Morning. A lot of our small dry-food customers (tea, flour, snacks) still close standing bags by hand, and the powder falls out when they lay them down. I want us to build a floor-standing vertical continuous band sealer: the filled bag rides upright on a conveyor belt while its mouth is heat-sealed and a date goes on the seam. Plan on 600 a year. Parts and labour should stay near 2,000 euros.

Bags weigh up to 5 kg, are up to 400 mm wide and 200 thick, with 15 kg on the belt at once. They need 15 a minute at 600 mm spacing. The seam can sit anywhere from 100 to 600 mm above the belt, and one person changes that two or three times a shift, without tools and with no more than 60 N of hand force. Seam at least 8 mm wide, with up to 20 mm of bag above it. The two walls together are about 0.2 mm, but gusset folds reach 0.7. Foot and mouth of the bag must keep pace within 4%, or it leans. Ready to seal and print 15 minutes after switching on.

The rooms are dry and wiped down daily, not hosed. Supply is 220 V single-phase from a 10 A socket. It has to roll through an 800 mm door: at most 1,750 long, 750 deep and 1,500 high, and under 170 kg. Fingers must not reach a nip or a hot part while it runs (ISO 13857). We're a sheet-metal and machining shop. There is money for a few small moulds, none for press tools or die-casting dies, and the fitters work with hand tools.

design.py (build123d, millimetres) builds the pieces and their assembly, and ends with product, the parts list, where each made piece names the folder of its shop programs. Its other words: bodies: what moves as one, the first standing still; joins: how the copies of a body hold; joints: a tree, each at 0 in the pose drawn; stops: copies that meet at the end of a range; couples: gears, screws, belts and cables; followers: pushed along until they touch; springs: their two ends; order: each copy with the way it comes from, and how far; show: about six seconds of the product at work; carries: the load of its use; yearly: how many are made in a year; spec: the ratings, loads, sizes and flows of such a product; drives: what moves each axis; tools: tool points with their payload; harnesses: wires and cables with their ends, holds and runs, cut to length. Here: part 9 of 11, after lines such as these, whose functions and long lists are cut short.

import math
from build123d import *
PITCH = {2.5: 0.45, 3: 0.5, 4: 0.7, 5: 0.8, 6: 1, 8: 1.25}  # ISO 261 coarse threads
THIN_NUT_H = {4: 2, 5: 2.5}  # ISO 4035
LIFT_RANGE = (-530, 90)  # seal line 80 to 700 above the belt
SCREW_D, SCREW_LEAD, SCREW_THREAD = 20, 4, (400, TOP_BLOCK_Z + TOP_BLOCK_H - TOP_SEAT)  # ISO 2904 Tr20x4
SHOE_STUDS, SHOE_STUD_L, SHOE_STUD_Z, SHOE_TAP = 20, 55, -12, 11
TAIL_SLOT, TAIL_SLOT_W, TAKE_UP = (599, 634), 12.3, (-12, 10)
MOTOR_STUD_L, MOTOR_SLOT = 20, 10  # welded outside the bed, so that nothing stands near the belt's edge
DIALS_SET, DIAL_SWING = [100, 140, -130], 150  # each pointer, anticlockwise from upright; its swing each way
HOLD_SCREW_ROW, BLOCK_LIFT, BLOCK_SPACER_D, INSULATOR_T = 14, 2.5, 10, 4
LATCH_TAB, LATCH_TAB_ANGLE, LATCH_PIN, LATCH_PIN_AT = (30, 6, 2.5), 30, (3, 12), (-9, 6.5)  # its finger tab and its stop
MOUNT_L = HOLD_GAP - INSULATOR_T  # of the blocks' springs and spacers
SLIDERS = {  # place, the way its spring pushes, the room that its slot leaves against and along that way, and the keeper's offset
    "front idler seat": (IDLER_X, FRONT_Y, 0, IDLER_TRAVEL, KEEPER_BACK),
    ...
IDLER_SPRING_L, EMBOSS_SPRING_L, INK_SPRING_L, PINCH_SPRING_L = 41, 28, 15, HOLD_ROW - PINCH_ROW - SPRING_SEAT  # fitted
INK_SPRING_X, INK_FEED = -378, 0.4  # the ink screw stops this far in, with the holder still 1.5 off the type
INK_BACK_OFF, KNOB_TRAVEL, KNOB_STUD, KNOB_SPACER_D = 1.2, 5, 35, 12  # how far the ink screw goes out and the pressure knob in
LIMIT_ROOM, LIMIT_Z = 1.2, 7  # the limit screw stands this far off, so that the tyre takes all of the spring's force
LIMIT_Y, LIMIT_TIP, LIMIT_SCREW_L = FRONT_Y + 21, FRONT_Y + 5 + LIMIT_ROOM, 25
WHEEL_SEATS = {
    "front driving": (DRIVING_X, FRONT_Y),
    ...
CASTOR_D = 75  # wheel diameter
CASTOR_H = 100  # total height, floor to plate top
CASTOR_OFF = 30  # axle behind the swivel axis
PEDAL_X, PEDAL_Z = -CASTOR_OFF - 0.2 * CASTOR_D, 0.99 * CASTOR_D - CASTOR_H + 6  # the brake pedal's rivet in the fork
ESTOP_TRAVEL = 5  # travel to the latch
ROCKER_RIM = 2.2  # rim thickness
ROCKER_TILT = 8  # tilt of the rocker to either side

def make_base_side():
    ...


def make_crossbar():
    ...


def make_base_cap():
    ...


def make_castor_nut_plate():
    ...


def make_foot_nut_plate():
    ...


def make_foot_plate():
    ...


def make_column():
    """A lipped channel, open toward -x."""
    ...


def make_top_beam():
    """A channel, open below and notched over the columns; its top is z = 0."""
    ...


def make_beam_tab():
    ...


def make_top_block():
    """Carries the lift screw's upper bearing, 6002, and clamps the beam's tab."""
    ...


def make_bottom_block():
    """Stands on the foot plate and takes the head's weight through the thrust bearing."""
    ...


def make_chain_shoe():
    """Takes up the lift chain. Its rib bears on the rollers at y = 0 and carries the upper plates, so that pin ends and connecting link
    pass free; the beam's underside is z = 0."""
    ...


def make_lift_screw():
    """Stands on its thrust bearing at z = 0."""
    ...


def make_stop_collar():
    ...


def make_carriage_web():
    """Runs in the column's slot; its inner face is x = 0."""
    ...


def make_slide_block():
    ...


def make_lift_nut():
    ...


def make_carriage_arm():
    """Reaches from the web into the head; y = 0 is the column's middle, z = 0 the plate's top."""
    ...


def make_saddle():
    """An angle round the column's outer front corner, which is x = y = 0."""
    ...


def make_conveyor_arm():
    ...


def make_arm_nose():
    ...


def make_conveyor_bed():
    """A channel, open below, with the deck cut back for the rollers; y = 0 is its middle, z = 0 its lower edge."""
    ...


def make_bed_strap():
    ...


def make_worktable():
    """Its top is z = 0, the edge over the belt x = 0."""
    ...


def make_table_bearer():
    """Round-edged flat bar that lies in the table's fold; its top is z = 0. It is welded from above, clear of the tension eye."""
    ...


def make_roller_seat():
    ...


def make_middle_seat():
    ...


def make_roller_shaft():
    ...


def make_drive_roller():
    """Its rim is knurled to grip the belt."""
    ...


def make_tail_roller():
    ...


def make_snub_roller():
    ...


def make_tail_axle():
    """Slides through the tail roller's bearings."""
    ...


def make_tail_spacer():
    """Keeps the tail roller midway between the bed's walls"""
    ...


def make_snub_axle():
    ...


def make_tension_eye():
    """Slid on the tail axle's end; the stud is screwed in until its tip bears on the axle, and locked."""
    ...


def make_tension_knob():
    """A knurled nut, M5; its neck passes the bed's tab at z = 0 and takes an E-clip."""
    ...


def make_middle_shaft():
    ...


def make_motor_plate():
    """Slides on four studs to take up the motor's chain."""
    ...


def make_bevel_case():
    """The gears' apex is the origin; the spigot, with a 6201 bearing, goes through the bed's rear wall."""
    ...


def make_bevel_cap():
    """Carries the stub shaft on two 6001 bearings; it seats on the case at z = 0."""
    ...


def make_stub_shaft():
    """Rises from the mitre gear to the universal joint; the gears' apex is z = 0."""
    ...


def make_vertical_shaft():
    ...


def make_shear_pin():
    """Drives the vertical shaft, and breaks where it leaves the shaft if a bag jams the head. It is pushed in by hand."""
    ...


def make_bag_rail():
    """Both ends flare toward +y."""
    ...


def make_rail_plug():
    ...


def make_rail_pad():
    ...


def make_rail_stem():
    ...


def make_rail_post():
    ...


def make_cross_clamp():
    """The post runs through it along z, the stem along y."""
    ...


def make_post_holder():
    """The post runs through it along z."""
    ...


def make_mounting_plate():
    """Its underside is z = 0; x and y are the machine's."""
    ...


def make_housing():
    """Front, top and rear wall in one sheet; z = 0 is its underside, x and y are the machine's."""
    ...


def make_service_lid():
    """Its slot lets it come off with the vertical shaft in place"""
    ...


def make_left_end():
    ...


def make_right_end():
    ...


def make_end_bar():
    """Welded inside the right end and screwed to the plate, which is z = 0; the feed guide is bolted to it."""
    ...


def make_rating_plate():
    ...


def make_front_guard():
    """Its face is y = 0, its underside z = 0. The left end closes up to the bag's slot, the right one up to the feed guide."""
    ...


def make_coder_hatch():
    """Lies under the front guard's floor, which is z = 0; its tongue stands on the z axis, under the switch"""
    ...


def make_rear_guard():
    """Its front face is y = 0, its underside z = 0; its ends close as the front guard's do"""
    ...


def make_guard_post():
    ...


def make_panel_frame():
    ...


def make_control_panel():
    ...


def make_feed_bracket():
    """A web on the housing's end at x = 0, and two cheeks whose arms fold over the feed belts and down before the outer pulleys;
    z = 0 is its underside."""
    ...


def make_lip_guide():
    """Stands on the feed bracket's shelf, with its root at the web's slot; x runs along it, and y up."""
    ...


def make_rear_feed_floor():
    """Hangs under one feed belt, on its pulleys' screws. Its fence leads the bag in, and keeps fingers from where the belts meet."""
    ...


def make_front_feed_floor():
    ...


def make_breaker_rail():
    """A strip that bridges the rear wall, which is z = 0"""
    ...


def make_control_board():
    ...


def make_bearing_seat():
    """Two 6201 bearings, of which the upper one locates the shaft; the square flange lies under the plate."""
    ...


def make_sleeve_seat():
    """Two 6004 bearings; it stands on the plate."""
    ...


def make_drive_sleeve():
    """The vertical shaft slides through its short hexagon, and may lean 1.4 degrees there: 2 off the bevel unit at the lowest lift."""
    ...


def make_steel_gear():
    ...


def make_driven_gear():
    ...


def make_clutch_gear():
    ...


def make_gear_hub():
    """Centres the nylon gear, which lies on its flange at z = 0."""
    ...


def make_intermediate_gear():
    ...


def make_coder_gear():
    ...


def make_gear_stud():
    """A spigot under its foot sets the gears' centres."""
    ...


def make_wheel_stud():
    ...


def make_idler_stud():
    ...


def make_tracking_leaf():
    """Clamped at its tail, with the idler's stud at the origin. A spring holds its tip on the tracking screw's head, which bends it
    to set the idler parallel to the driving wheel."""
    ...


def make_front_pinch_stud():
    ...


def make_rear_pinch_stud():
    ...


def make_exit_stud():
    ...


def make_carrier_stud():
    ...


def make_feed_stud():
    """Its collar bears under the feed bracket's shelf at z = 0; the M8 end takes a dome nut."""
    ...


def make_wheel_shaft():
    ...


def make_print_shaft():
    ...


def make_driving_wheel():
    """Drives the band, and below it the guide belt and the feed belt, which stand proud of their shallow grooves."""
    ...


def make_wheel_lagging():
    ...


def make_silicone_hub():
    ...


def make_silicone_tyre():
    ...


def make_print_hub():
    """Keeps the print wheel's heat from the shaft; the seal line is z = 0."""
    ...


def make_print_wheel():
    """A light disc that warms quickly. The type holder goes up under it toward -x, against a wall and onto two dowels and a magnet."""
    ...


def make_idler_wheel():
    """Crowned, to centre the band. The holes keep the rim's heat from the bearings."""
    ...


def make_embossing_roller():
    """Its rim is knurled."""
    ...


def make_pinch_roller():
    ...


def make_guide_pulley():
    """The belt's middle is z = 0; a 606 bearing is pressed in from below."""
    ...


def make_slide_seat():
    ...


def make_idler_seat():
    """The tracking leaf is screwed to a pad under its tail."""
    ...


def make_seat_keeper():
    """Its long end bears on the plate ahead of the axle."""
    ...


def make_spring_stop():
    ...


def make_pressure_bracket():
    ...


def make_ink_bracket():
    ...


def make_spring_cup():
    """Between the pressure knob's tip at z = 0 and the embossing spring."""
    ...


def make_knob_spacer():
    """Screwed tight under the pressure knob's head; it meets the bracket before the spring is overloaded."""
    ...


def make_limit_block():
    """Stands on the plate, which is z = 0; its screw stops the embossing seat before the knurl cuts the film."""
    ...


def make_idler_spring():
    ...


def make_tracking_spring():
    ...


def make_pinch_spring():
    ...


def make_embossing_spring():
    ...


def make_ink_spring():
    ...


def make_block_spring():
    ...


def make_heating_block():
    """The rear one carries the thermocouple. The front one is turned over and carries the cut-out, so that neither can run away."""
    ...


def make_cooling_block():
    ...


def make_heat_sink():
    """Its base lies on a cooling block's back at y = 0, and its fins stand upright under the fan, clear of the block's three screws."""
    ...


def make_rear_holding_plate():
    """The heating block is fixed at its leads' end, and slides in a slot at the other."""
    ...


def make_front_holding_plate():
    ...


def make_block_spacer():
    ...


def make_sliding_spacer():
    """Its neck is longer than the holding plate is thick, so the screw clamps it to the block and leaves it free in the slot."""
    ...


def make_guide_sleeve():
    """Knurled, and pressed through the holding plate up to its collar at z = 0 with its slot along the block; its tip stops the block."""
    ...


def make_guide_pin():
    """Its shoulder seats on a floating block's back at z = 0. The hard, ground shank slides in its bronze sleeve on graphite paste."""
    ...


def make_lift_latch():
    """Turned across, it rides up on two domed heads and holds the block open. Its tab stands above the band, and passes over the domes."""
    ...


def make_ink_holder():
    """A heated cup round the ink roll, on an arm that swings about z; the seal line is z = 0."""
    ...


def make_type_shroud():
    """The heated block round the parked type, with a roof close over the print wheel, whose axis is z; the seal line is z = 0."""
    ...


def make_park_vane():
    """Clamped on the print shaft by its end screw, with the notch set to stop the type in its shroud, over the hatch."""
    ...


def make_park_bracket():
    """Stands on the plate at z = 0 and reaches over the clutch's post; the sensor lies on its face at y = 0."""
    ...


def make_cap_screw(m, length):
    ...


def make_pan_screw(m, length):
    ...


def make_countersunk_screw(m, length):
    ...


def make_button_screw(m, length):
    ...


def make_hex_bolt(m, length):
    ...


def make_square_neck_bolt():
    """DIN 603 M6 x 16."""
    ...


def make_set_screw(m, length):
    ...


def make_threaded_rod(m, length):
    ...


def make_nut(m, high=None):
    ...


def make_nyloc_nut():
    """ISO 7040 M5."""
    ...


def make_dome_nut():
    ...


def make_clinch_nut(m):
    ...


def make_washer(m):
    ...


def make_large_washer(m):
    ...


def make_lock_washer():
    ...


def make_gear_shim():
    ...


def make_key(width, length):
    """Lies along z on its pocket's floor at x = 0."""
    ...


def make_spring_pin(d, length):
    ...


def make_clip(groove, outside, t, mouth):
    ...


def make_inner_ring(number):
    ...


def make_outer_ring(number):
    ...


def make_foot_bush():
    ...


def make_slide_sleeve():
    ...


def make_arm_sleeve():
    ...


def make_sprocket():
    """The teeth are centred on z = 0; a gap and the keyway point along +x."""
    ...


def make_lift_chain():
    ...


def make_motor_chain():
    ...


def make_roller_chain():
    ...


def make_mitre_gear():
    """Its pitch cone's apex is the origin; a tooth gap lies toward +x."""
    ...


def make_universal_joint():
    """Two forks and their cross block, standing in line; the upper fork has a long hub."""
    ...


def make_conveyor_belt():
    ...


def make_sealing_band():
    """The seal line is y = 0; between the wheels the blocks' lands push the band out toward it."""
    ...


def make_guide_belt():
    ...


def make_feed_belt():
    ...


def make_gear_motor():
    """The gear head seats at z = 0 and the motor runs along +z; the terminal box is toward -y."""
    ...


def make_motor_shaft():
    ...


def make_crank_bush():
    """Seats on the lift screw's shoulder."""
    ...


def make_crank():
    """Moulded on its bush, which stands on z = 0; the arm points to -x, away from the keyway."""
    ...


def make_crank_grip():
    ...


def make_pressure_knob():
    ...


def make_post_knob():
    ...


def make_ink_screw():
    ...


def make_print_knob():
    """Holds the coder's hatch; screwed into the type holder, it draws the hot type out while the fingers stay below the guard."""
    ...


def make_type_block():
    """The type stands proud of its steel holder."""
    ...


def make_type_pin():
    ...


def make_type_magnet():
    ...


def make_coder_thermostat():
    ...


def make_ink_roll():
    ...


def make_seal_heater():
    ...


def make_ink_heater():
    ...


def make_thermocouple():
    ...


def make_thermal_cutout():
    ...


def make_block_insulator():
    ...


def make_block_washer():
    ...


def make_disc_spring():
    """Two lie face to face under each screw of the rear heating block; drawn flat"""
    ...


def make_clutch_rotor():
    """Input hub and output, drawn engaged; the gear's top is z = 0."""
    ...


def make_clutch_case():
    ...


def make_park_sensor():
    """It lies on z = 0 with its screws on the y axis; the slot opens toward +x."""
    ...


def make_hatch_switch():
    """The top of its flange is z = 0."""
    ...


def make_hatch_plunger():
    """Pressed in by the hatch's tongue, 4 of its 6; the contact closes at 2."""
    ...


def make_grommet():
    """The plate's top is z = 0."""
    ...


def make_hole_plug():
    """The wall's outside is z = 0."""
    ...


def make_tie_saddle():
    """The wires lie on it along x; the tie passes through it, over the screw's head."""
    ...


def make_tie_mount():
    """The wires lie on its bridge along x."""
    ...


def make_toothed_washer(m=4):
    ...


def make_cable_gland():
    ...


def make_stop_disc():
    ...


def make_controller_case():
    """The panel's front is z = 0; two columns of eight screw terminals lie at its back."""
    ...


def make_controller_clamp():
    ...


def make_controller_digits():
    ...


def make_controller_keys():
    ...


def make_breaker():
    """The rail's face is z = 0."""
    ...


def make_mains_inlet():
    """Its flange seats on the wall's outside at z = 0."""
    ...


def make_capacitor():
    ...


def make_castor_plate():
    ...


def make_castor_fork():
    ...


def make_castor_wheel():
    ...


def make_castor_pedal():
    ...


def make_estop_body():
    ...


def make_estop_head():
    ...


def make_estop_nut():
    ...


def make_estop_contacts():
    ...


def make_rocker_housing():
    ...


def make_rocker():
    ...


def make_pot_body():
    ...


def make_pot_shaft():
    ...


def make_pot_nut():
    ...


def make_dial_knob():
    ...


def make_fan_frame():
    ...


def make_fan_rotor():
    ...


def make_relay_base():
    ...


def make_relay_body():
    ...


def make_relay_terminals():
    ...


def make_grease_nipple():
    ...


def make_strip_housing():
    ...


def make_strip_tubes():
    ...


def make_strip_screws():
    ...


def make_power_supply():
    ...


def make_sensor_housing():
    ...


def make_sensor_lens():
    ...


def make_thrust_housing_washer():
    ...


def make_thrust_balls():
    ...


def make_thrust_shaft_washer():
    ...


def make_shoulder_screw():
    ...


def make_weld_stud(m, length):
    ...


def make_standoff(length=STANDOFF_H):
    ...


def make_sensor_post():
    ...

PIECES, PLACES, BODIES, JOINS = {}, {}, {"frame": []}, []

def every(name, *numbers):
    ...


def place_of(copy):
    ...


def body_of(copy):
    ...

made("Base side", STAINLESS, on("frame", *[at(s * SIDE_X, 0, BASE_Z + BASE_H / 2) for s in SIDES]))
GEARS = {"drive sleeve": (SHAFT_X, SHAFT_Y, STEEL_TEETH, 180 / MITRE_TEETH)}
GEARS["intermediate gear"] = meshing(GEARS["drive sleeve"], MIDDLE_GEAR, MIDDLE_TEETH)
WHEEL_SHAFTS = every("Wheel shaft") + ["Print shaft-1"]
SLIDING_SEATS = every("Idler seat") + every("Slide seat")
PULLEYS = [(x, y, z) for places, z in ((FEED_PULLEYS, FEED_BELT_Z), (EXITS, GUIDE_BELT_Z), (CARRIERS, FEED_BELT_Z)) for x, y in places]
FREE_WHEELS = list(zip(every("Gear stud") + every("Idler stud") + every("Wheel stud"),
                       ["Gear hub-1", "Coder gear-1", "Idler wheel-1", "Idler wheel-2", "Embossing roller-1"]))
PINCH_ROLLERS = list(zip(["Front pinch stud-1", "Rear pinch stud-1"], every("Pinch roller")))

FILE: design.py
def placed(name, piece):
    return [place * piece for place in PLACES[name]]


if __name__ == "__main__":
    assembly = Compound(children=[
        *placed("Base side", make_base_side()),  # Base side
        *placed("Crossbar", make_crossbar()),  # Crossbar
        *placed("Castor nut plate", make_castor_nut_plate()),  # Castor nut plate
        *placed("Foot nut plate", make_foot_nut_plate()),  # Foot nut plate
        *placed("Base cap", make_base_cap()),  # Base cap
        *placed("Castor plate", make_castor_plate()),  # Castor plate
        *placed("Castor fork", make_castor_fork()),  # Castor fork
        *placed("Castor wheel", make_castor_wheel()),  # Castor wheel
        *placed("Castor pedal", make_castor_pedal()),  # Castor pedal
        *placed("Castor bolt", make_hex_bolt(8, 16)),  # Castor bolt
        *placed("Foot plate", make_foot_plate()),  # Foot plate
        *placed("Column", make_column()),  # Column
        *placed("Foot bolt", make_cap_screw(8, 20)),  # Foot bolt
        *placed("Bottom block", make_bottom_block()),  # Bottom block
        *placed("Bottom bolt", make_cap_screw(8, 20)),  # Bottom bolt
        *placed("Foot bush", make_foot_bush()),  # Foot bush
        *placed("Top beam", make_top_beam()),  # Top beam
        *placed("Beam tab", make_beam_tab()),  # Beam tab
        *placed("Top block", make_top_block()),  # Top block
        *placed("Beam bolt", make_cap_screw(8, 20)),  # Beam bolt
        *placed("Lift screw", make_lift_screw()),  # Lift screw
        *placed("Thrust housing washer", make_thrust_housing_washer()),  # Thrust housing washer
        *placed("Thrust balls", make_thrust_balls()),  # Thrust balls
        *placed("Thrust shaft washer", make_thrust_shaft_washer()),  # Thrust shaft washer
        *placed("Lift bearing inner ring", make_inner_ring(6002)),  # Lift bearing inner ring
        *placed("Lift bearing outer ring", make_outer_ring(6002)),  # Lift bearing outer ring
        *placed("Stop collar", make_stop_collar()),  # Stop collar
        *placed("Collar pin", make_spring_pin(5, 30)),  # Collar pin
        *placed("Carriage web", make_carriage_web()),  # Carriage web
        *placed("Slide block", make_slide_block()),  # Slide block
        *placed("Slide sleeve", make_slide_sleeve()),  # Slide sleeve
        *placed("Lift nut", make_lift_nut()),  # Lift nut
        *placed("Carriage screw", make_cap_screw(6, 30)),  # Carriage screw
        *placed("Carriage arm", make_carriage_arm()),  # Carriage arm
        *placed("Carriage bolt", make_cap_screw(8, 20)),  # Carriage bolt
        *placed("Crank", make_crank()),  # Crank
        *placed("Crank bush", make_crank_bush()),  # Crank bush
        *placed("Crank grip", make_crank_grip()),  # Crank grip
        *placed("Crank key", make_key(3, 10)),  # Crank key
        *placed("Crank screw", make_set_screw(5, 6)),  # Crank screw
        *placed("Saddle", make_saddle()),  # Saddle
        *placed("Conveyor arm", make_conveyor_arm()),  # Conveyor arm
        *placed("Arm nose", make_arm_nose()),  # Arm nose
        *placed("Arm sleeve", make_arm_sleeve()),  # Arm sleeve
        *placed("Saddle bolt", make_hex_bolt(8, 16)),  # Saddle bolt
        *placed("Saddle nut", make_nut(8)),  # Saddle nut
        *placed("Conveyor bed", make_conveyor_bed()),  # Conveyor bed
        *placed("Bed strap", make_bed_strap()),  # Bed strap
        *placed("Bed bolt", make_hex_bolt(8, 60)),  # Bed bolt
        *placed("Worktable", make_worktable()),  # Worktable
        *placed("Table bearer", make_table_bearer()),  # Table bearer
        *placed("Table screw", make_pan_screw(3, 8)),  # Table screw
        *placed("Roller shaft", make_roller_shaft()),  # Roller shaft
        *placed("Drive roller", make_drive_roller()),  # Drive roller
        *placed("Roller pin", make_spring_pin(5, 50)),  # Roller pin
        *placed("Roller seat", make_roller_seat()),  # Roller seat
        *placed("Snub axle", make_snub_axle()),  # Snub axle
        *placed("Snub roller", make_snub_roller()),  # Snub roller
        *placed("Tail axle", make_tail_axle()),  # Tail axle
        *placed("Tail roller", make_tail_roller()),  # Tail roller
        *placed("Tail spacer", make_tail_spacer()),  # Tail spacer
        *placed("Wall washer", make_washer(6)),  # Wall washer
        *placed("Slot washer", make_large_washer(6)),  # Slot washer
        *placed("Wall screw", make_cap_screw(6, 12)),  # Wall screw
        *placed("Tension eye", make_tension_eye()),  # Tension eye
        *placed("Tension stud", make_threaded_rod(5, 55)),  # Tension stud
        *placed("Tension lock nut", make_nut(5)),  # Tension lock nut
        *placed("Tension knob", make_tension_knob()),  # Tension knob
        *placed("Knob clip", make_clip(7, 14, 0.9, 5.95)),  # Knob clip
        *placed("Conveyor belt", make_conveyor_belt()),  # Conveyor belt
        *placed("Motor plate", make_motor_plate()),  # Motor plate
        *placed("Gear motor", make_gear_motor()),  # Gear motor
        *placed("Motor shaft", make_motor_shaft()),  # Motor shaft
        *placed("Motor bolt", make_cap_screw(8, 80)),  # Motor bolt
        *placed("Motor stud", make_weld_stud(8, MOTOR_STUD_L)),  # Motor stud
        *placed("Motor washer", make_washer(8)),  # Motor washer
        *placed("Motor nut", make_nut(8)),  # Motor nut
        *placed("Middle shaft", make_middle_shaft()),  # Middle shaft
        *placed("Middle seat", make_middle_seat()),  # Middle seat
        *placed("Middle seat screw", make_pan_screw(5, 10)),  # Middle seat screw
        *placed("Bevel case", make_bevel_case()),  # Bevel case
        *placed("Bevel cap", make_bevel_cap()),  # Bevel cap
        *placed("Case screw", make_cap_screw(5, 12)),  # Case screw
        *placed("Cap screw", make_cap_screw(4, 12)),  # Cap screw
        *placed("Grease nipple", make_grease_nipple()),  # Grease nipple
        *placed("Stub shaft", make_stub_shaft()),  # Stub shaft
        *placed("Mitre gear", make_mitre_gear()),  # Mitre gear
        *placed("Mitre pin", make_spring_pin(3, 20)),  # Mitre pin
        *placed("Gear shim", make_gear_shim()),  # Gear shim
        *placed("Universal joint", make_universal_joint()),  # Universal joint

        *placed("Vertical shaft", make_vertical_shaft()),  # Vertical shaft
        *placed("Joint pin", make_spring_pin(3, 18)),  # Joint pin
        *placed("Shear pin", make_shear_pin()),  # Shear pin
        *placed("Shear pin clip", make_clip(2.3, 6, 0.6, 1.95)),  # Shear pin clip
        *placed("Conveyor bearing inner ring", make_inner_ring(6201)),  # Conveyor bearing inner ring
        *placed("Conveyor bearing outer ring", make_outer_ring(6201)),  # Conveyor bearing outer ring
        *placed("Bevel bearing inner ring", make_inner_ring(6001)),  # Bevel bearing inner ring
        *placed("Bevel bearing outer ring", make_outer_ring(6001)),  # Bevel bearing outer ring
        *placed("Sprocket", make_sprocket()),  # Sprocket
        *placed("Sprocket key", make_key(5, 16)),  # Sprocket key
        *placed("Sprocket screw", make_set_screw(5, 6)),  # Sprocket screw
        *placed("Lift chain", make_lift_chain()),  # Lift chain
        *placed("Chain shoe", make_chain_shoe()),  # Chain shoe
        *placed("Shoe stud", make_threaded_rod(5, SHOE_STUD_L)),  # Shoe stud
        *placed("Shoe nut", make_nut(5)),  # Shoe nut
        *placed("Shoe lock nut", make_nut(5)),  # Shoe lock nut
        *placed("Motor chain", make_motor_chain()),  # Motor chain
        *placed("Roller chain", make_roller_chain()),  # Roller chain
        *placed("Post holder", make_post_holder()),  # Post holder
        *placed("Holder screw", make_cap_screw(6, 16)),  # Holder screw
        *placed("Post knob", make_post_knob()),  # Post knob
        *placed("Rail post", make_rail_post()),  # Rail post
        *placed("Cross clamp", make_cross_clamp()),  # Cross clamp
        *placed("Clamp set screw", make_set_screw(6, 6)),  # Clamp set screw
        *placed("Stem screw", make_pan_screw(6, 8)),  # Stem screw
        *placed("Bag rail", make_bag_rail()),  # Bag rail
        *placed("Rail plug", make_rail_plug()),  # Rail plug
        *placed("Rail pad", make_rail_pad()),  # Rail pad
        *placed("Rail stem", make_rail_stem()),  # Rail stem
        *placed("Mounting plate", make_mounting_plate()),  # Mounting plate
        *placed("Plate bolt", make_cap_screw(6, 20)),  # Plate bolt
        *placed("Housing", make_housing()),  # Housing
        *placed("Left end", make_left_end()),  # Left end
        *placed("Right end", make_right_end()),  # Right end
        *placed("Rating plate", make_rating_plate()),  # Rating plate
        *placed("Housing nut", make_clinch_nut(4)),  # Housing nut
        *placed("Housing screw", make_pan_screw(4, 16)),  # Housing screw
        *placed("Service lid", make_service_lid()),  # Service lid
        *placed("Lid nut", make_clinch_nut(3)),  # Lid nut
        *placed("Lid screw", make_countersunk_screw(3, 6)),  # Lid screw
        *placed("Guard post", make_guard_post()),  # Guard post
        *placed("Post screw", make_pan_screw(4, 16)),  # Post screw
        *placed("Front guard", make_front_guard()),  # Front guard
        *placed("Coder hatch", make_coder_hatch()),  # Coder hatch
        *placed("Hatch nut", make_clinch_nut(5)),  # Hatch nut
        *placed("Rear guard", make_rear_guard()),  # Rear guard
        *placed("Guard screw", make_pan_screw(4, 8)),  # Guard screw
        *placed("Feed bracket", make_feed_bracket()),  # Feed bracket
        *placed("Lip guide", make_lip_guide()),  # Lip guide
        *placed("End bar", make_end_bar()),  # End bar
        *placed("End bar screw", make_cap_screw(5, 14)),  # End bar screw
        *placed("Feed bolt", make_cap_screw(6, 16)),  # Feed bolt
        *placed("Feed stud", make_feed_stud()),  # Feed stud
        *placed("Front feed floor", make_front_feed_floor()),  # Front feed floor
        *placed("Rear feed floor", make_rear_feed_floor()),  # Rear feed floor
        *placed("Feed washer", make_washer(8)),  # Feed washer
        *placed("Dome nut", make_dome_nut()),  # Dome nut
        *placed("Sleeve seat", make_sleeve_seat()),  # Sleeve seat
        *placed("Sleeve seat screw", make_cap_screw(5, 12)),  # Sleeve seat screw
        *placed("Drive sleeve", make_drive_sleeve()),  # Drive sleeve
        *placed("Steel gear", make_steel_gear()),  # Steel gear
        *placed("Gear set screw", make_set_screw(5, 8)),  # Gear set screw
        *placed("Sleeve bearing inner ring", make_inner_ring(6004)),  # Sleeve bearing inner ring
        *placed("Sleeve bearing outer ring", make_outer_ring(6004)),  # Sleeve bearing outer ring
        *placed("Gear stud", make_gear_stud()),  # Gear stud
        *placed("Intermediate gear", make_intermediate_gear()),  # Intermediate gear
        *placed("Gear hub", make_gear_hub()),  # Gear hub
        *placed("Gear washer", make_washer(4)),  # Gear washer
        *placed("Gear screw", make_cap_screw(4, 25)),  # Gear screw
        *placed("Coder gear", make_coder_gear()),  # Coder gear
        *placed("Bearing seat", make_bearing_seat()),  # Bearing seat
        *placed("Seat screw", make_cap_screw(4, 12)),  # Seat screw
        *placed("Wheel shaft", make_wheel_shaft()),  # Wheel shaft
        *placed("Print shaft", make_print_shaft()),  # Print shaft
        *placed("Shaft bearing inner ring", make_inner_ring(6201)),  # Shaft bearing inner ring
        *placed("Shaft bearing outer ring", make_outer_ring(6201)),  # Shaft bearing outer ring
        *placed("Driven gear", make_driven_gear()),  # Driven gear
        *placed("Clutch gear", make_clutch_gear()),  # Clutch gear
        *placed("Clutch rotor", make_clutch_rotor()),  # Clutch rotor
        *placed("Clutch case", make_clutch_case()),  # Clutch case
        *placed("Clutch screw", make_pan_screw(4, 8)),  # Clutch screw
        *placed("Clutch bolt", make_cap_screw(4, 25)),  # Clutch bolt
        *placed("Park vane", make_park_vane()),  # Park vane
        *placed("Park bracket", make_park_bracket()),  # Park bracket
        *placed("Park bracket screw", make_pan_screw(4, 8)),  # Park bracket screw
        *placed("Park sensor", make_park_sensor()),  # Park sensor
        *placed("Park sensor screw", make_cap_screw(3, 10)),  # Park sensor screw
        *placed("Gear key", make_key(4, 16)),  # Gear key
        *placed("Wheel key", make_key(4, 12)),  # Wheel key
        *placed("Driving wheel", make_driving_wheel()),  # Driving wheel
        *placed("Wheel lagging", make_wheel_lagging()),  # Wheel lagging
        *placed("Silicone hub", make_silicone_hub()),  # Silicone hub
        *placed("Silicone tyre", make_silicone_tyre()),  # Silicone tyre
        *placed("Slide seat", make_slide_seat()),  # Slide seat
        *placed("Idler seat", make_idler_seat()),  # Idler seat
        *placed("Seat keeper", make_seat_keeper()),  # Seat keeper
        *placed("Idler keeper screw", make_cap_screw(6, 10)),  # Idler keeper screw
        *placed("Keeper screw", make_cap_screw(6, 35)),  # Keeper screw
        *placed("Tracking leaf", make_tracking_leaf()),  # Tracking leaf
        *placed("Leaf screw", make_cap_screw(4, 10)),  # Leaf screw
        *placed("Idler stud", make_idler_stud()),  # Idler stud
        *placed("Idler stud screw", make_button_screw(6, 10)),  # Idler stud screw
        *placed("Tracking spring", make_tracking_spring()),  # Tracking spring
        *placed("Tracking washer", make_washer(4)),  # Tracking washer
        *placed("Tracking screw", make_cap_screw(4, 20)),  # Tracking screw
        *placed("Wheel stud", make_wheel_stud()),  # Wheel stud
        *placed("Front pinch stud", make_front_pinch_stud()),  # Front pinch stud
        *placed("Rear pinch stud", make_rear_pinch_stud()),  # Rear pinch stud
        *placed("Exit stud", make_exit_stud()),  # Exit stud
        *placed("Carrier stud", make_carrier_stud()),  # Carrier stud
        *placed("Stud screw", make_cap_screw(6, 16)),  # Stud screw
        *placed("Stud bolt", make_square_neck_bolt()),  # Stud bolt
        *placed("Idler wheel", make_idler_wheel()),  # Idler wheel
        *placed("Embossing roller", make_embossing_roller()),  # Embossing roller
        *placed("Pinch roller", make_pinch_roller()),  # Pinch roller
        *placed("Guide pulley", make_guide_pulley()),  # Guide pulley
        *placed("Wheel bearing inner ring", make_inner_ring(6001)),  # Wheel bearing inner ring
        *placed("Wheel bearing outer ring", make_outer_ring(6001)),  # Wheel bearing outer ring
        *placed("Pinch bearing inner ring", make_inner_ring(6900)),  # Pinch bearing inner ring
        *placed("Pinch bearing outer ring", make_outer_ring(6900)),  # Pinch bearing outer ring
        *placed("Pulley bearing inner ring", make_inner_ring(606)),  # Pulley bearing inner ring
        *placed("Pulley bearing outer ring", make_outer_ring(606)),  # Pulley bearing outer ring
        *placed("End washer", make_large_washer(5)),  # End washer
        *placed("Lock washer", make_lock_washer()),  # Lock washer
        *placed("End screw", make_pan_screw(5, 8)),  # End screw
        *placed("Pinch washer", make_large_washer(4)),  # Pinch washer
        *placed("Pinch screw", make_pan_screw(4, 8)),  # Pinch screw
        *placed("Pulley washer", make_large_washer(3)),  # Pulley washer
        *placed("Pulley screw", make_pan_screw(3, 8)),  # Pulley screw
        *placed("Sealing band", make_sealing_band()),  # Sealing band
        *placed("Guide belt", make_guide_belt()),  # Guide belt
        *placed("Feed belt", make_feed_belt()),  # Feed belt
        *placed("Spring stop", make_spring_stop()),  # Spring stop
        *placed("Pressure bracket", make_pressure_bracket()),  # Pressure bracket
        *placed("Ink bracket", make_ink_bracket()),  # Ink bracket
        *placed("Lug screw", make_cap_screw(4, 25)),  # Lug screw
        *placed("Idler spring", make_idler_spring()),  # Idler spring
        *placed("Pinch spring", make_pinch_spring()),  # Pinch spring
        *placed("Embossing spring", make_embossing_spring()),  # Embossing spring
        *placed("Spring cup", make_spring_cup()),  # Spring cup
        *placed("Pressure knob", make_pressure_knob()),  # Pressure knob
        *placed("Knob spacer", make_knob_spacer()),  # Knob spacer
        *placed("Limit block", make_limit_block()),  # Limit block
        *placed("Limit block screw", make_cap_screw(4, 20)),  # Limit block screw
        *placed("Limit screw", make_set_screw(5, LIMIT_SCREW_L)),  # Limit screw
        *placed("Limit nut", make_nut(5, THIN_NUT_H[5])),  # Limit nut
        *placed("Front holding plate", make_front_holding_plate()),  # Front holding plate
        *placed("Rear holding plate", make_rear_holding_plate()),  # Rear holding plate
        *placed("Holding screw", make_cap_screw(5, 10)),  # Holding screw
        *placed("Heating block", make_heating_block()),  # Heating block
        *placed("Cooling block", make_cooling_block()),  # Cooling block
        *placed("Seal heater", make_seal_heater()),  # Seal heater
        *placed("Heater screw", make_set_screw(4, 12)),  # Heater screw
        *placed("Thermocouple", make_thermocouple()),  # Thermocouple
        *placed("Thermal cutout", make_thermal_cutout()),  # Thermal cutout
        *placed("Block insulator", make_block_insulator()),  # Block insulator
        *placed("Heat sink", make_heat_sink()),  # Heat sink
        *placed("Block spacer", make_block_spacer()),  # Block spacer
        *placed("Sliding spacer", make_sliding_spacer()),  # Sliding spacer
        *placed("Block washer", make_block_washer()),  # Block washer
        *placed("Disc spring", make_disc_spring()),  # Disc spring
        *placed("Hot block screw", make_cap_screw(5, 35)),  # Hot block screw
        *placed("Block screw", make_cap_screw(5, 30)),  # Block screw
        *placed("Guide sleeve", make_guide_sleeve()),  # Guide sleeve
        *placed("Block spring", make_block_spring()),  # Block spring
        *placed("Guide pin", make_guide_pin()),  # Guide pin
        *placed("Gap nut", make_nut(5, THIN_NUT_H[5])),  # Gap nut
        *placed("Gap lock nut", make_nut(5, THIN_NUT_H[5])),  # Gap lock nut
        *placed("Lift latch", make_lift_latch()),  # Lift latch
        *placed("Hanger", make_pan_screw(5, 35)),  # Hanger
        *placed("Hanger nut", make_nut(5, THIN_NUT_H[5])),  # Hanger nut
        *placed("Latch ramp", make_button_screw(4, 6)),  # Latch ramp
        *placed("Latch pin", make_spring_pin(*LATCH_PIN)),  # Latch pin
        *placed("Spring peg", make_cap_screw(4, 10)),  # Spring peg
        *placed("Print wheel", make_print_wheel()),  # Print wheel
        *placed("Print hub", make_print_hub()),  # Print hub
        *placed("Print hub screw", make_cap_screw(3, 8)),  # Print hub screw
        *placed("Type block", make_type_block()),  # Type block
        *placed("Type pin", make_type_pin()),  # Type pin
        *placed("Type magnet", make_type_magnet()),  # Type magnet
        *placed("Type shroud", make_type_shroud()),  # Type shroud
        *placed("Shroud washer", make_toothed_washer(5)),  # Shroud washer
        *placed("Shroud screw", make_cap_screw(5, 40)),  # Shroud screw
        *placed("Print knob", make_print_knob()),  # Print knob
        *placed("Ink holder", make_ink_holder()),  # Ink holder
        *placed("Shoulder screw", make_shoulder_screw()),  # Shoulder screw
        *placed("Ink roll", make_ink_roll()),  # Ink roll
        *placed("Ink heater", make_ink_heater()),  # Ink heater
        *placed("Ink thermostat", make_coder_thermostat()),  # Ink thermostat
        *placed("Type thermostat", make_coder_thermostat()),  # Type thermostat
        *placed("Ink heater screw", make_set_screw(3, 8)),  # Ink heater screw
        *placed("Ink screw", make_ink_screw()),  # Ink screw
        *placed("Ink stop nut", make_nyloc_nut()),  # Ink stop nut
        *placed("Ink spring", make_ink_spring()),  # Ink spring
        *placed("Sensor post", make_sensor_post()),  # Sensor post
        *placed("Sensor housing", make_sensor_housing()),  # Sensor housing
        *placed("Sensor lens", make_sensor_lens()),  # Sensor lens
        *placed("Sensor screw", make_pan_screw(3, 16)),  # Sensor screw
        *placed("Hatch switch", make_hatch_switch()),  # Hatch switch
        *placed("Hatch plunger", make_hatch_plunger()),  # Hatch plunger
        *placed("Hatch switch screw", make_pan_screw(3, 6)),  # Hatch switch screw
        *placed("Panel frame", make_panel_frame()),  # Panel frame
        *placed("Control panel", make_control_panel()),  # Control panel
        *placed("Panel stud", make_weld_stud(3, 10)),  # Panel stud
        *placed("Panel nut", make_nut(3)),  # Panel nut
        *placed("Stop disc", make_stop_disc()),  # Stop disc
        *placed("Estop body", make_estop_body()),  # Estop body
        *placed("Estop head", make_estop_head()),  # Estop head
        *placed("Estop nut", make_estop_nut()),  # Estop nut
        *placed("Estop contacts", make_estop_contacts()),  # Estop contacts
        *placed("Rocker housing", make_rocker_housing()),  # Rocker housing
        *placed("Rocker", make_rocker()),  # Rocker
        *placed("Pot body", make_pot_body()),  # Pot body
        *placed("Pot shaft", make_pot_shaft()),  # Pot shaft
        *placed("Pot nut", make_pot_nut()),  # Pot nut
        *placed("Dial knob", make_dial_knob()),  # Dial knob
        *placed("Controller case", make_controller_case()),  # Controller case
        *placed("Controller clamp", make_controller_clamp()),  # Controller clamp
        *placed("Controller digits", make_controller_digits()),  # Controller digits
        *placed("Controller keys", make_controller_keys()),  # Controller keys
        *placed("Fan frame", make_fan_frame()),  # Fan frame
        *placed("Fan rotor", make_fan_rotor()),  # Fan rotor
        *placed("Fan screw", make_pan_screw(4, 45)),  # Fan screw
        *placed("Relay base", make_relay_base()),  # Relay base
        *placed("Relay body", make_relay_body()),  # Relay body
        *placed("Relay terminals", make_relay_terminals()),  # Relay terminals
        *placed("Relay screw", make_pan_screw(4, 10)),  # Relay screw
        *placed("Strip housing", make_strip_housing()),  # Strip housing
        *placed("Strip tubes", make_strip_tubes()),  # Strip tubes
        *placed("Strip screws", make_strip_screws()),  # Strip screws
        *placed("Strip fixing screw", make_pan_screw(2.5, 12)),  # Strip fixing screw
        *placed("Power supply", make_power_supply()),  # Power supply
        *placed("Supply washer", make_washer(3)),  # Supply washer
        *placed("Supply screw", make_pan_screw(3, 10)),  # Supply screw
        *placed("Capacitor", make_capacitor()),  # Capacitor
        *placed("Standoff", make_standoff()),  # Standoff
        *placed("Board post", make_standoff()),  # Board post
        *placed("Control board", make_control_board()),  # Control board
        *placed("Board screw", make_pan_screw(3, 6)),  # Board screw
        *placed("Cable gland", make_cable_gland()),  # Cable gland
        *placed("Mains inlet", make_mains_inlet()),  # Mains inlet
        *placed("Breaker rail", make_breaker_rail()),  # Breaker rail
        *placed("Breaker", make_breaker()),  # Breaker
        *placed("Rail screw", make_button_screw(4, 8)),  # Rail screw
        *placed("Rail nut", make_nut(4)),  # Rail nut
        *placed("Hole plug", make_hole_plug()),  # Hole plug
        *placed("Grommet", make_grommet()),  # Grommet
        *placed("Tie saddle", make_tie_saddle()),  # Tie saddle
        *placed("Saddle screw", make_pan_screw(3, 6)),  # Saddle screw
        *placed("Tie mount", make_tie_mount()),  # Tie mount
        *placed("Earth stud", make_pan_screw(4, 20)),  # Earth stud
        *placed("Wall earth stud", make_button_screw(4, 16)),  # Wall earth stud
        *placed("Earth nut", make_nut(4)),  # Earth nut
        *placed("Toothed washer", make_toothed_washer()),  # Toothed washer
        *placed("Lug nut", make_nut(4)),  # Lug nut
        *placed("Panel earth stud", make_weld_stud(4, 10)),  # Panel earth stud
        *placed("Front earth stud", make_weld_stud(4, 10)),  # Front earth stud
        *placed("Bond washer", make_toothed_washer()),  # Bond washer
        *placed("Bond screw", make_pan_screw(4, 8)),  # Bond screw
        *placed("Bond nut", make_nut(4)),  # Bond nut
    ])

# ---------------------------------------------------------------- what moves

XP, XM, YP, YM, ZP, ZM = [1, 0, 0], [-1, 0, 0], [0, 1, 0], [0, -1, 0], [0, 0, 1], [0, 0, -1]
JOINTS, STOPS, COUPLES, SPRINGS = [], [], [], []


def point(copy, x=0, y=0, z=0):
    """A point of a copy, in the machine's frame."""
    return [round(v, 4) for v in (place_of(copy) * Pos(x, y, z)).position]


def heading(copy, way=ZP):
    return [round(b - a, 4) for a, b in zip(point(copy), point(copy, *way))]


def joint(kind, body, base, copy, axis, name=None, origin=(0, 0, 0), **more):
    JOINTS.append({"name": name or body, "type": kind, "on": base, "moves": body, "at": point(copy, *origin), "axis": axis, **more})


def turns(copy, base, axis, **more):
    joint("hinge", body_of(copy), base, copy, axis, **more)


def stop(name, value, *pair):
    STOPS.append({"joint": name, "at": value, "between": list(pair)})


def driven(follower, driver, **how):
    COUPLES.append({"follows": body_of(follower), "drive": body_of(driver), "between": [follower, driver], **how})


# Castors
for fork, wheel, pedal in zip(every("Castor fork"), every("Castor wheel"), every("Castor pedal")):
    turns(fork, "frame", ZP)
    turns(wheel, body_of(fork), heading(fork, YP), origin=(-CASTOR_OFF, 0, CASTOR_D / 2 - CASTOR_H))
    turns(pedal, body_of(fork), heading(fork, YM), origin=(PEDAL_X, 0, PEDAL_Z), range=[0, 15], holds_by=[pedal, fork])

RAIL_HEIGHTS, RAIL_REACHES = [-47, 110], [-80, 47]
joint("slide", "rail height", "frame", "Rail post-1", ZP, range=RAIL_HEIGHTS, comes_out=True, holds_by=["Post knob-1", "Rail post-1"])
joint("slide", "rail reach", "rail height", "Rail stem-1", YP, range=RAIL_REACHES, comes_out=True, holds_by=["Stem screw-1", "Rail stem-1"])
stop("rail height", RAIL_HEIGHTS[0], "Bag rail-1", "Worktable-1")
stop("rail reach", RAIL_REACHES[1], "Rail pad-1", "Cross clamp-1")

turns("Lift screw-2", "frame", ZM)
turns("Lift screw-1", "frame", ZM)
turns("Crank grip-1", "crank", ZP)
for cage in every("Thrust balls"):
    turns(cage, "frame", ZM)
joint("slide", "head", "frame", "Lift nut-2", ZP, "lift", range=list(LIFT_RANGE), after={"rail height": -45},
      holds_by=["Lift nut-2", "Lift screw-2"])
COUPLES.append({"follows": "crank", "drive": "lift", "ratio": 360 / SCREW_LEAD, "between": ["Lift screw-2", "Lift nut-2"]})
driven("Sprocket-1", "Sprocket-2", belt="Lift chain-1", ratio=1)
COUPLES.append({"follows": "left screw", "drive": "lift", "ratio": 360 / SCREW_LEAD, "between": ["Lift screw-1", "Lift nut-1"]})
stop("lift", LIFT_RANGE[0], "Slide block-3", "Stop collar-2")
stop("lift", LIFT_RANGE[1], "Slide block-4", "Top block-2")

joint("slide", "take-up", "frame", "Tail axle-1", XP, range=list(TAKE_UP), holds_by=["Tension knob-1", "Tension stud-1"])
for knob, stud_copy in zip(every("Tension knob"), every("Tension stud")):
    turns(knob, "frame", XM)
    COUPLES.append({"follows": body_of(knob), "drive": "take-up", "ratio": 360 / PITCH[5], "between": [knob, stud_copy]})
stop("take-up", TAKE_UP[0], "Tail roller-1", "Conveyor bed-1")
stop("take-up", TAKE_UP[1], "Tail axle-1", "Conveyor bed-1")
for copy in ("Motor shaft-1", "Middle shaft-1", "Roller shaft-1", "Snub roller-1"):
    turns(copy, "frame", YM)
turns("Tail roller-1", "take-up", YM)
turns("Stub shaft-1", "frame", ZM)
driven("Sprocket-4", "Sprocket-3", belt="Motor chain-1", ratio=1)
driven("Sprocket-6", "Sprocket-5", belt="Roller chain-1", ratio=1)
for copy in ("Snub roller-1", "Tail roller-1"):
    driven(copy, "Drive roller-1", belt="Conveyor belt-1")
driven("Mitre gear-2", "Mitre gear-1", ratio=1)

# Sealing train: wheels behind the seal line turn clockwise from above, those before it anticlockwise
turns("Drive sleeve-1", "head", ZM)
driven("Drive sleeve-1", "Vertical shaft-1", ratio=1)
for gear, driver, axis in (("Intermediate gear-1", "Steel gear-1", ZP), ("Driven gear-2", "Intermediate gear-1", ZM),
                           ("Driven gear-1", "Driven gear-2", ZP), ("Driven gear-3", "Intermediate gear-1", ZM),
                           ("Coder gear-1", "Driven gear-3", ZP), ("Driven gear-4", "Coder gear-1", ZM),
                           ("Clutch gear-1", "Driven gear-4", ZP)):
    turns(gear, "head", axis)
    driven(gear, driver, ratio=GEARS[body_of(driver)][2] / GEARS[body_of(gear)][2])
for seat, (*_, (back, ahead), _) in zip(SLIDING_SEATS, SLIDERS.values()):
    limited = body_of(seat) == "embossing seat"
    shut, *pair = (LIMIT_ROOM, "Keeper screw-2", "Limit screw-1") if limited else (ahead, seat, "Mounting plate-1")
    joint("slide", body_of(seat), "head", seat, heading(seat, XP), range=[back, shut])
    stop(body_of(seat), back, seat, "Mounting plate-1")
    stop(body_of(seat), shut, *pair)
for k, side, axis in ((1, "front", ZP), (2, "rear", ZM)):
    turns(f"Idler wheel-{k}", f"{side} idler seat", axis)
    turns(f"Pinch roller-{k}", "pinch seat" if side == "front" else "head", axis)
    for copy in (f"Idler wheel-{k}", f"Pinch roller-{k}"):
        driven(copy, f"Wheel lagging-{k}", belt=f"Sealing band-{k}")
    for copy, belt in zip(every("Guide pulley", 2 * k - 1, 2 * k, 4 + k, 6 + k), ("Feed belt", "Feed belt", "Guide belt", "Feed belt")):
        turns(copy, "head", axis)
        driven(copy, f"Driving wheel-{k}", belt=f"{belt}-{k}")
turns("Embossing roller-1", "embossing seat", ZP)
driven("Embossing roller-1", "Silicone tyre-1", friction=True)
KNOB_TURNS = [-720, 360 * KNOB_TRAVEL / PITCH[8]]
joint("screw", "pressure knob", "head", "Pressure knob-1", YP, pitch=PITCH[8], range=KNOB_TURNS)
stop("pressure knob", KNOB_TURNS[1], "Knob spacer-1", "Pressure bracket-1")
for name, k, pad in (("heating", 1, "Block insulator-2"), ("cooling", 2, "Heat sink-1")):
    block = f"{name.title()} block-1"
    joint("slide", body_of(block), "head", block, YM, range=[0, BLOCK_LIFT])
    turns(f"Lift latch-{k}", body_of(block), YM, range=[0, 90], after={body_of(block): BLOCK_LIFT})
    for angle in (0, 90):
        stop(f"{name} latch", angle, f"Lift latch-{k}", f"Latch pin-{k}")
    stop(body_of(block), 0, f"Gap nut-{2 * k}", f"Guide sleeve-{2 * k}")
    stop(body_of(block), BLOCK_LIFT, pad, f"Guide sleeve-{2 * k}")
for name, length in (("Idler spring", IDLER_SPRING_L), ("Pinch spring", PINCH_SPRING_L), ("Embossing spring", EMBOSS_SPRING_L),
                     ("Block spring", MOUNT_L), ("Ink spring", INK_SPRING_L)):
    far = {"Embossing spring": "pressure knob", "Ink spring": "ink holder"}.get(name, "head")
    SPRINGS += [{"copy": copy, "from": [body_of(copy), point(copy)], "to": [far, point(copy, z=length)]} for copy in every(name)]

INK_TURNS = [round(360 * travel / PITCH[5]) for travel in (-INK_BACK_OFF, INK_FEED)]
joint("screw", "ink screw", "head", "Ink screw-1", YP, pitch=PITCH[5], range=INK_TURNS)
for angle, nut in zip(INK_TURNS, every("Ink stop nut")):
    stop("ink screw", angle, nut, "Ink bracket-1")
turns("Ink holder-1", "head", ZP, range=[-3, 1])
turns("Ink roll-1", "ink holder", ZM)
turns("Fan rotor-1", "head", ZP)
joint("slide", "emergency stop", "head", "Estop head-1", YP, range=[0, ESTOP_TRAVEL], holds_by=["Estop head-1", "Estop body-1"])
for rocker, housing in zip(every("Rocker"), every("Rocker housing")):
    turns(rocker, "head", heading(rocker, YP), origin=(0, 0, ROCKER_RIM / 2), range=[0, 2 * ROCKER_TILT], holds_by=[rocker, housing])
for shaft, case, angle in zip(every("Pot shaft"), every("Pot body"), DIALS_SET):
    turns(shaft, "head", YP, range=[angle - DIAL_SWING, angle + DIAL_SWING], holds_by=[shaft, case])

# ---------------------------------------------------------------- order of assembly


def copies_of(names):
    return [copy for name in names for copy in ([name] if name[0] == "@" or name[-1].isdigit() else every(name))]


def put(way, travel, *names):
    """One step for each name: a copy, a group, or all copies of a piece."""
    return [{"put": copies_of([name]), "from": way, "travel": travel} for name in names]


def first(copy):
    return [{"put": [copy]}]


def from_below(moves, *names):
    """Reached from under a hood: the moves lead from its place outward."""
    return [{"put": [copy], "path": moves} for copy in copies_of(names)]


def fit(travel, *names, way=ZP):
    """Each copy comes along an axis of its own, as a screw does; those of a piece that come the same way share a step."""
    steps = {}
    for copy in copies_of(names):
        steps.setdefault((copy.rpartition("-")[0], *heading(copy, way)), []).append(copy)
    return [{"put": copies, "from": list(key[1:]), "travel": travel} for key, copies in steps.items()]


def unit(way, travel, k, *names):
    """The parts of a bought unit go in together."""
    return [{"put": [f"{name}-{k}" for name in names], "from": way, "travel": travel}]


def bearing(way, travel, name, k):
    return unit(way, travel, k, f"{name} bearing inner ring", f"{name} bearing outer ring")


def threaded(*names):
    """Fed round its wheels while open, and closed there by its lace or connecting link."""
    return [{"put": [copy], "in_place": "threaded"} for copy in copies_of(names)]


def wound(*names):
    """An endless V belt is rolled up between the paired rims into its grooves, and tensioned by a pulley's stud in its slot"""
    return [{"put": [copy], "in_place": "wound"} for copy in copies_of(names)]


def group(name, *steps):
    return [{"group": name, "steps": sum(steps, [])}]

def share(name, k, among=2):
    """The kth share of a piece's copies."""
    count = len(PLACES[name]) // among
    return every(name)[(k - 1) * count:k * count]


def two_bearings(wheel, name, k, *rim):
    return group(body_of(wheel), first(wheel), put(ZP, 30, *rim), bearing(ZM, 30, name, 2 * k - 1), bearing(ZP, 30, name, 2 * k))


# Set screws without a lock nut, idler studs' screws and the clutch's bolts go in with thread locker.
# Gears, slide seats and lift screws are greased, and the heat sinks are bedded in thermal paste.
ORDER = first("Base side-1") + put(XP, 60, "Crossbar", "Base side-2") + fit(200, "Castor nut plate", "Foot nut plate", way=YP)
ORDER += fit(30, "Base cap")
for k in range(1, 5):
    ORDER += unit(ZM, 30, k, "Castor plate", "Castor fork", "Castor wheel", "Castor pedal")
ORDER += fit(100, "Castor bolt")  # each fork is swivelled away from the bolt in hand

# Columns and lift
for k, side, out in ((1, "left", XM), (2, "right", XP)):
    ORDER += group(f"{side} column", first(f"Foot plate-{k}"), put(ZP, 30, f"Column-{k}"))
    ORDER += group(f"{side} bottom block", first(f"Bottom block-{k}"), put(ZM, 30, f"Foot bush-{k}"))
    ORDER += put(ZP, 30, f"@{side} column") + fit(30, *share("Foot bolt", k)) + put(ZP, 1100, f"@{side} bottom block")
    ORDER += fit(30, *share("Bottom bolt", k))
    ORDER += unit(ZP, 1100, k, "Thrust housing washer", "Thrust balls", "Thrust shaft washer")
    ORDER += group(f"{side} arm", first(f"Saddle-{k}"), put(YM, 60, f"Conveyor arm-{k}", f"Arm nose-{k}"), fit(70, *share("Arm sleeve", k)))
    ORDER += put(YM, 130, f"@{side} arm") + fit(20, *share("Saddle bolt", k)) + fit(15, *share("Saddle nut", k))
    ORDER += group(
        f"{side} carriage",
        first(f"Carriage web-{k}"), put(out, 60, *share("Slide block", k), f"Lift nut-{k}"),
        fit(60, *share("Slide sleeve", k), *share("Carriage screw", k)), put(ZM, 380, f"Lift screw-{k}"), put(ZM, 260, f"Stop collar-{k}"),
        fit(40, f"Collar pin-{k}"), put(ZP, 90, f"Top block-{k}"), bearing(ZP, 70, "Lift", k), fit(20, f"Sprocket key-{k}", way=XP),
        put(ZP, 60, f"Sprocket-{k}"), fit(20, f"Sprocket screw-{k}"), fit(20, f"Crank key-{k}", way=XP),
    )
    ORDER += put(ZP, 1100, f"@{side} carriage")
ORDER += threaded("Lift chain")
ORDER += group("beam", first("Top beam-1"), put(ZM, 60, "Beam tab"))
ORDER += put(ZP, 90, "@beam") + fit(30, "Beam bolt") + from_below([[0, 3, 0], [0, 0, -70]], "Chain shoe")
ORDER += put(ZM, 70, "Shoe nut") + fit(60, "Shoe stud", "Shoe lock nut")
ORDER += unit(ZP, 30, 1, "Crank", "Crank bush", "Crank grip") + fit(20, "Crank screw") + put(YM, 100, "Carriage arm")
ORDER += fit(30, "Carriage bolt")

# Conveyor
ORDER += group(
    "drive roller",
    first("Roller shaft-1"), fit(20, "Sprocket key-6", way=XP), put(YM, 150, "Sprocket-6"), fit(20, "Sprocket screw-6"),
    fit(120, "Drive roller"), fit(60, "Roller pin"), bearing(YM, 30, "Conveyor", 1), bearing(YP, 30, "Conveyor", 2),
    fit(40, "Roller seat", way=ZM),
)
ORDER += group(
    "snub roller",
    first("Snub roller-1"), put(YP, 280, "Snub axle"), bearing(YM, 30, "Conveyor", 3), bearing(YP, 30, "Conveyor", 4),
)
ORDER += group("tail roller", first("Tail roller-1"), bearing(YM, 30, "Conveyor", 5), bearing(YP, 30, "Conveyor", 6))
ORDER += group(
    "middle shaft",
    first("Middle shaft-1"), fit(20, *every("Sprocket key", 4, 5), way=XP), put(YP, 80, "Sprocket-4"), put(YM, 150, "Sprocket-5"),
    fit(20, *every("Sprocket screw", 4, 5)), bearing(YM, 30, "Conveyor", 7), bearing(YP, 50, "Conveyor", 8), put(YP, 30, "Mitre gear-1"),
    fit(30, "Mitre pin-1"), put(YP, 60, "Bevel case"),
)
ORDER += group(
    "bevel cap",
    first("Bevel cap-1"), bearing(ZM, 30, "Bevel", 1), bearing(ZP, 30, "Bevel", 2), put(ZP, 60, "Stub shaft"),
    put(ZM, 30, "Gear shim", "Mitre gear-2"), fit(30, "Mitre pin-2"),
)
ORDER += group(
    "motor",
    first("Motor plate-1"), unit(YP, 60, 1, "Gear motor", "Motor shaft"), fit(160, "Motor bolt"),
    fit(20, *every("Bond washer", 1, 2), *every("Bond screw", 1, 2)), fit(20, "Sprocket key-3", way=XP), put(YM, 40, "Sprocket-3"),
    fit(20, "Sprocket screw-3"),
)
ORDER += group(
    "conveyor",
    first("Conveyor bed-1"), put(ZP, 30, "Table bearer"),
    put(ZM, 90, "Bed strap", "Middle seat"), fit(20, "Middle seat screw"), put(YP, 30, "Post holder"),
    fit(30, "Holder screw"), put(YP, 280, "@middle shaft"), from_below([[0, -50, 0], [15, 0, 0], [0, 0, -100]], *share("Case screw", 2)),
    from_below([[0, -50, 0], [-15, 0, 0], [0, 0, -100]], *share("Case screw", 1)), put(ZP, 60, "@bevel cap"), fit(30, "Cap screw"),
    put(YP, 60, "Motor stud", "@motor"), fit(20, "Motor washer", "Motor nut"), put(XM, 90, "@drive roller"),
    put(ZM, 90, "@snub roller", "@tail roller", "Tail spacer"), fit(20, "Slot washer", "Wall washer", "Wall screw"),
    put(YM, 330, "Tail axle"),
    threaded("Motor chain", "Roller chain", "Conveyor belt"), fit(30, "Tension eye"), put(ZP, 30, *every("Tension lock nut")),
    fit(70, "Tension stud", "Tension knob"), fit(30, "Knob clip", way=XM),
)
ORDER += put(YM, 600, "@conveyor") + fit(70, "Bed bolt") + fit(30, "Universal joint", "Joint pin") + fit(15, "Grease nipple")

# Head
HEAD_STEPS = first("Mounting plate-1") + fit(30, "Grommet", "Tie saddle", "Saddle screw")
HEAD_STEPS += fit(30, *every("Bond washer", 6, 8, 10), *every("Bond screw", 4, 6, 8))
EARTH_STACK = ["Earth nut", "Toothed washer", "Lug nut"]
for k, (name, shaft) in enumerate(zip(WHEEL_SEATS, WHEEL_SHAFTS), 1):
    ORDER += group(
        f"{name} seat",
        first(f"Bearing seat-{k}"), put(ZP, 100, shaft), bearing(ZM, 40, "Shaft", 2 * k - 1), bearing(ZP, 90, "Shaft", 2 * k),
        fit(20, f"Gear key-{k}", f"Wheel key-{k}", way=XP),
    )
    HEAD_STEPS += put(ZM, 130, f"@{name} seat")
ORDER += group(
    "sleeve seat",
    first("Sleeve seat-1"), bearing(ZM, 40, "Sleeve", 1), bearing(ZP, 30, "Sleeve", 2), put(ZM, 80, "Drive sleeve"),
    fit(20, "Wheel key-6", way=XP), fit(40, "Steel gear", "Gear set screw"),
)
ORDER += two_bearings("Gear hub-1", "Wheel", 1, "Intermediate gear", "Gear washer", "Gear screw")
for k, (_, wheel) in enumerate(FREE_WHEELS[1:], 2):
    ORDER += two_bearings(wheel, "Wheel", k)
for k, (_, wheel) in enumerate(PINCH_ROLLERS, 1):
    ORDER += two_bearings(wheel, "Pinch", k)
for k in range(1, len(PULLEYS) + 1):
    ORDER += group(f"pulley {k}", first(f"Guide pulley-{k}"), bearing(ZM, 20, "Pulley", k))
for k in (1, 2):
    ORDER += group(body_of(f"Silicone hub-{k}"), first(f"Silicone hub-{k}"), put(ZM, 30, f"Silicone tyre-{k}"))
    ORDER += group(body_of(f"Driving wheel-{k}"), first(f"Driving wheel-{k}"), put(ZP, 30, f"Wheel lagging-{k}"))
    ORDER += group(f"leaf {k}", first(f"Tracking leaf-{k}"), fit(20, f"Idler stud-{k}", f"Idler stud screw-{k}"))
    ORDER += group(
        body_of(f"Idler seat-{k}"),
        first(f"Idler seat-{k}"), put(ZM, 30, f"Tracking spring-{k}", f"@leaf {k}"),
        fit(40, *share("Leaf screw", k), f"Tracking washer-{k}", f"Tracking screw-{k}"),
    )
ORDER += group("clutch", first("Clutch gear-1"), unit(ZP, 40, 1, "Clutch rotor", "Clutch case"), fit(40, "Clutch bolt"))
ORDER += group("print wheel", first("Print wheel-1"), fit(20, "Type pin", "Type magnet"), put(ZM, 40, "Print hub", "Print hub screw"))
ORDER += group("shroud", first("Type shroud-1"), put(XP, 40, "Ink heater-2"), fit(30, "Ink heater screw-2", "Type thermostat"))
ORDER += group("pressure knob", first("Pressure knob-1"), put(YP, 40, "Knob spacer"))
ORDER += group("limit block", first("Limit block-1"), fit(30, "Limit screw", "Limit nut"))
ORDER += group(
    "ink holder",
    first("Ink holder-1"), put(XM, 40, "Ink heater-1"),
    fit(30, "Ink heater screw-1", "Ink thermostat", "Bond washer-7", "Bond screw-5"), put(ZM, 40, "Ink roll", "Shoulder screw-2"),
)
ORDER += group(
    "rear blocks",
    first("Rear holding plate-1"),
    put(YM, 40, "Sliding spacer", *every("Block spacer")[:3], *every("Block insulator", 3, 4), "Heat sink-2"),
    put(YM, 40, "Heating block-2", "Cooling block-2"), put(YP, 40, "Block washer", *every("Disc spring"), "Hot block screw", "Block screw"),
    put(XP, 200, "Seal heater-2"), fit(15, "Heater screw-2", "Thermocouple", "Bond washer-9", "Bond screw-7"),
)
ORDER += group(
    "front blocks",
    first("Front holding plate-1"), fit(30, "Guide sleeve", "Latch ramp", "Latch pin", "Spring peg"),
    put(YP, 40, "Block spring", *every("Block insulator", 1, 2), "Hanger nut", "Heat sink-1", "Heating block-1", "Cooling block-1"),
    fit(40, "Guide pin", "Gap nut", "Gap lock nut", "Lift latch", "Hanger"), put(XP, 200, "Seal heater-1"),
    fit(15, "Heater screw-1", "Thermal cutout", "Bond washer-5", "Bond screw-3"),
)
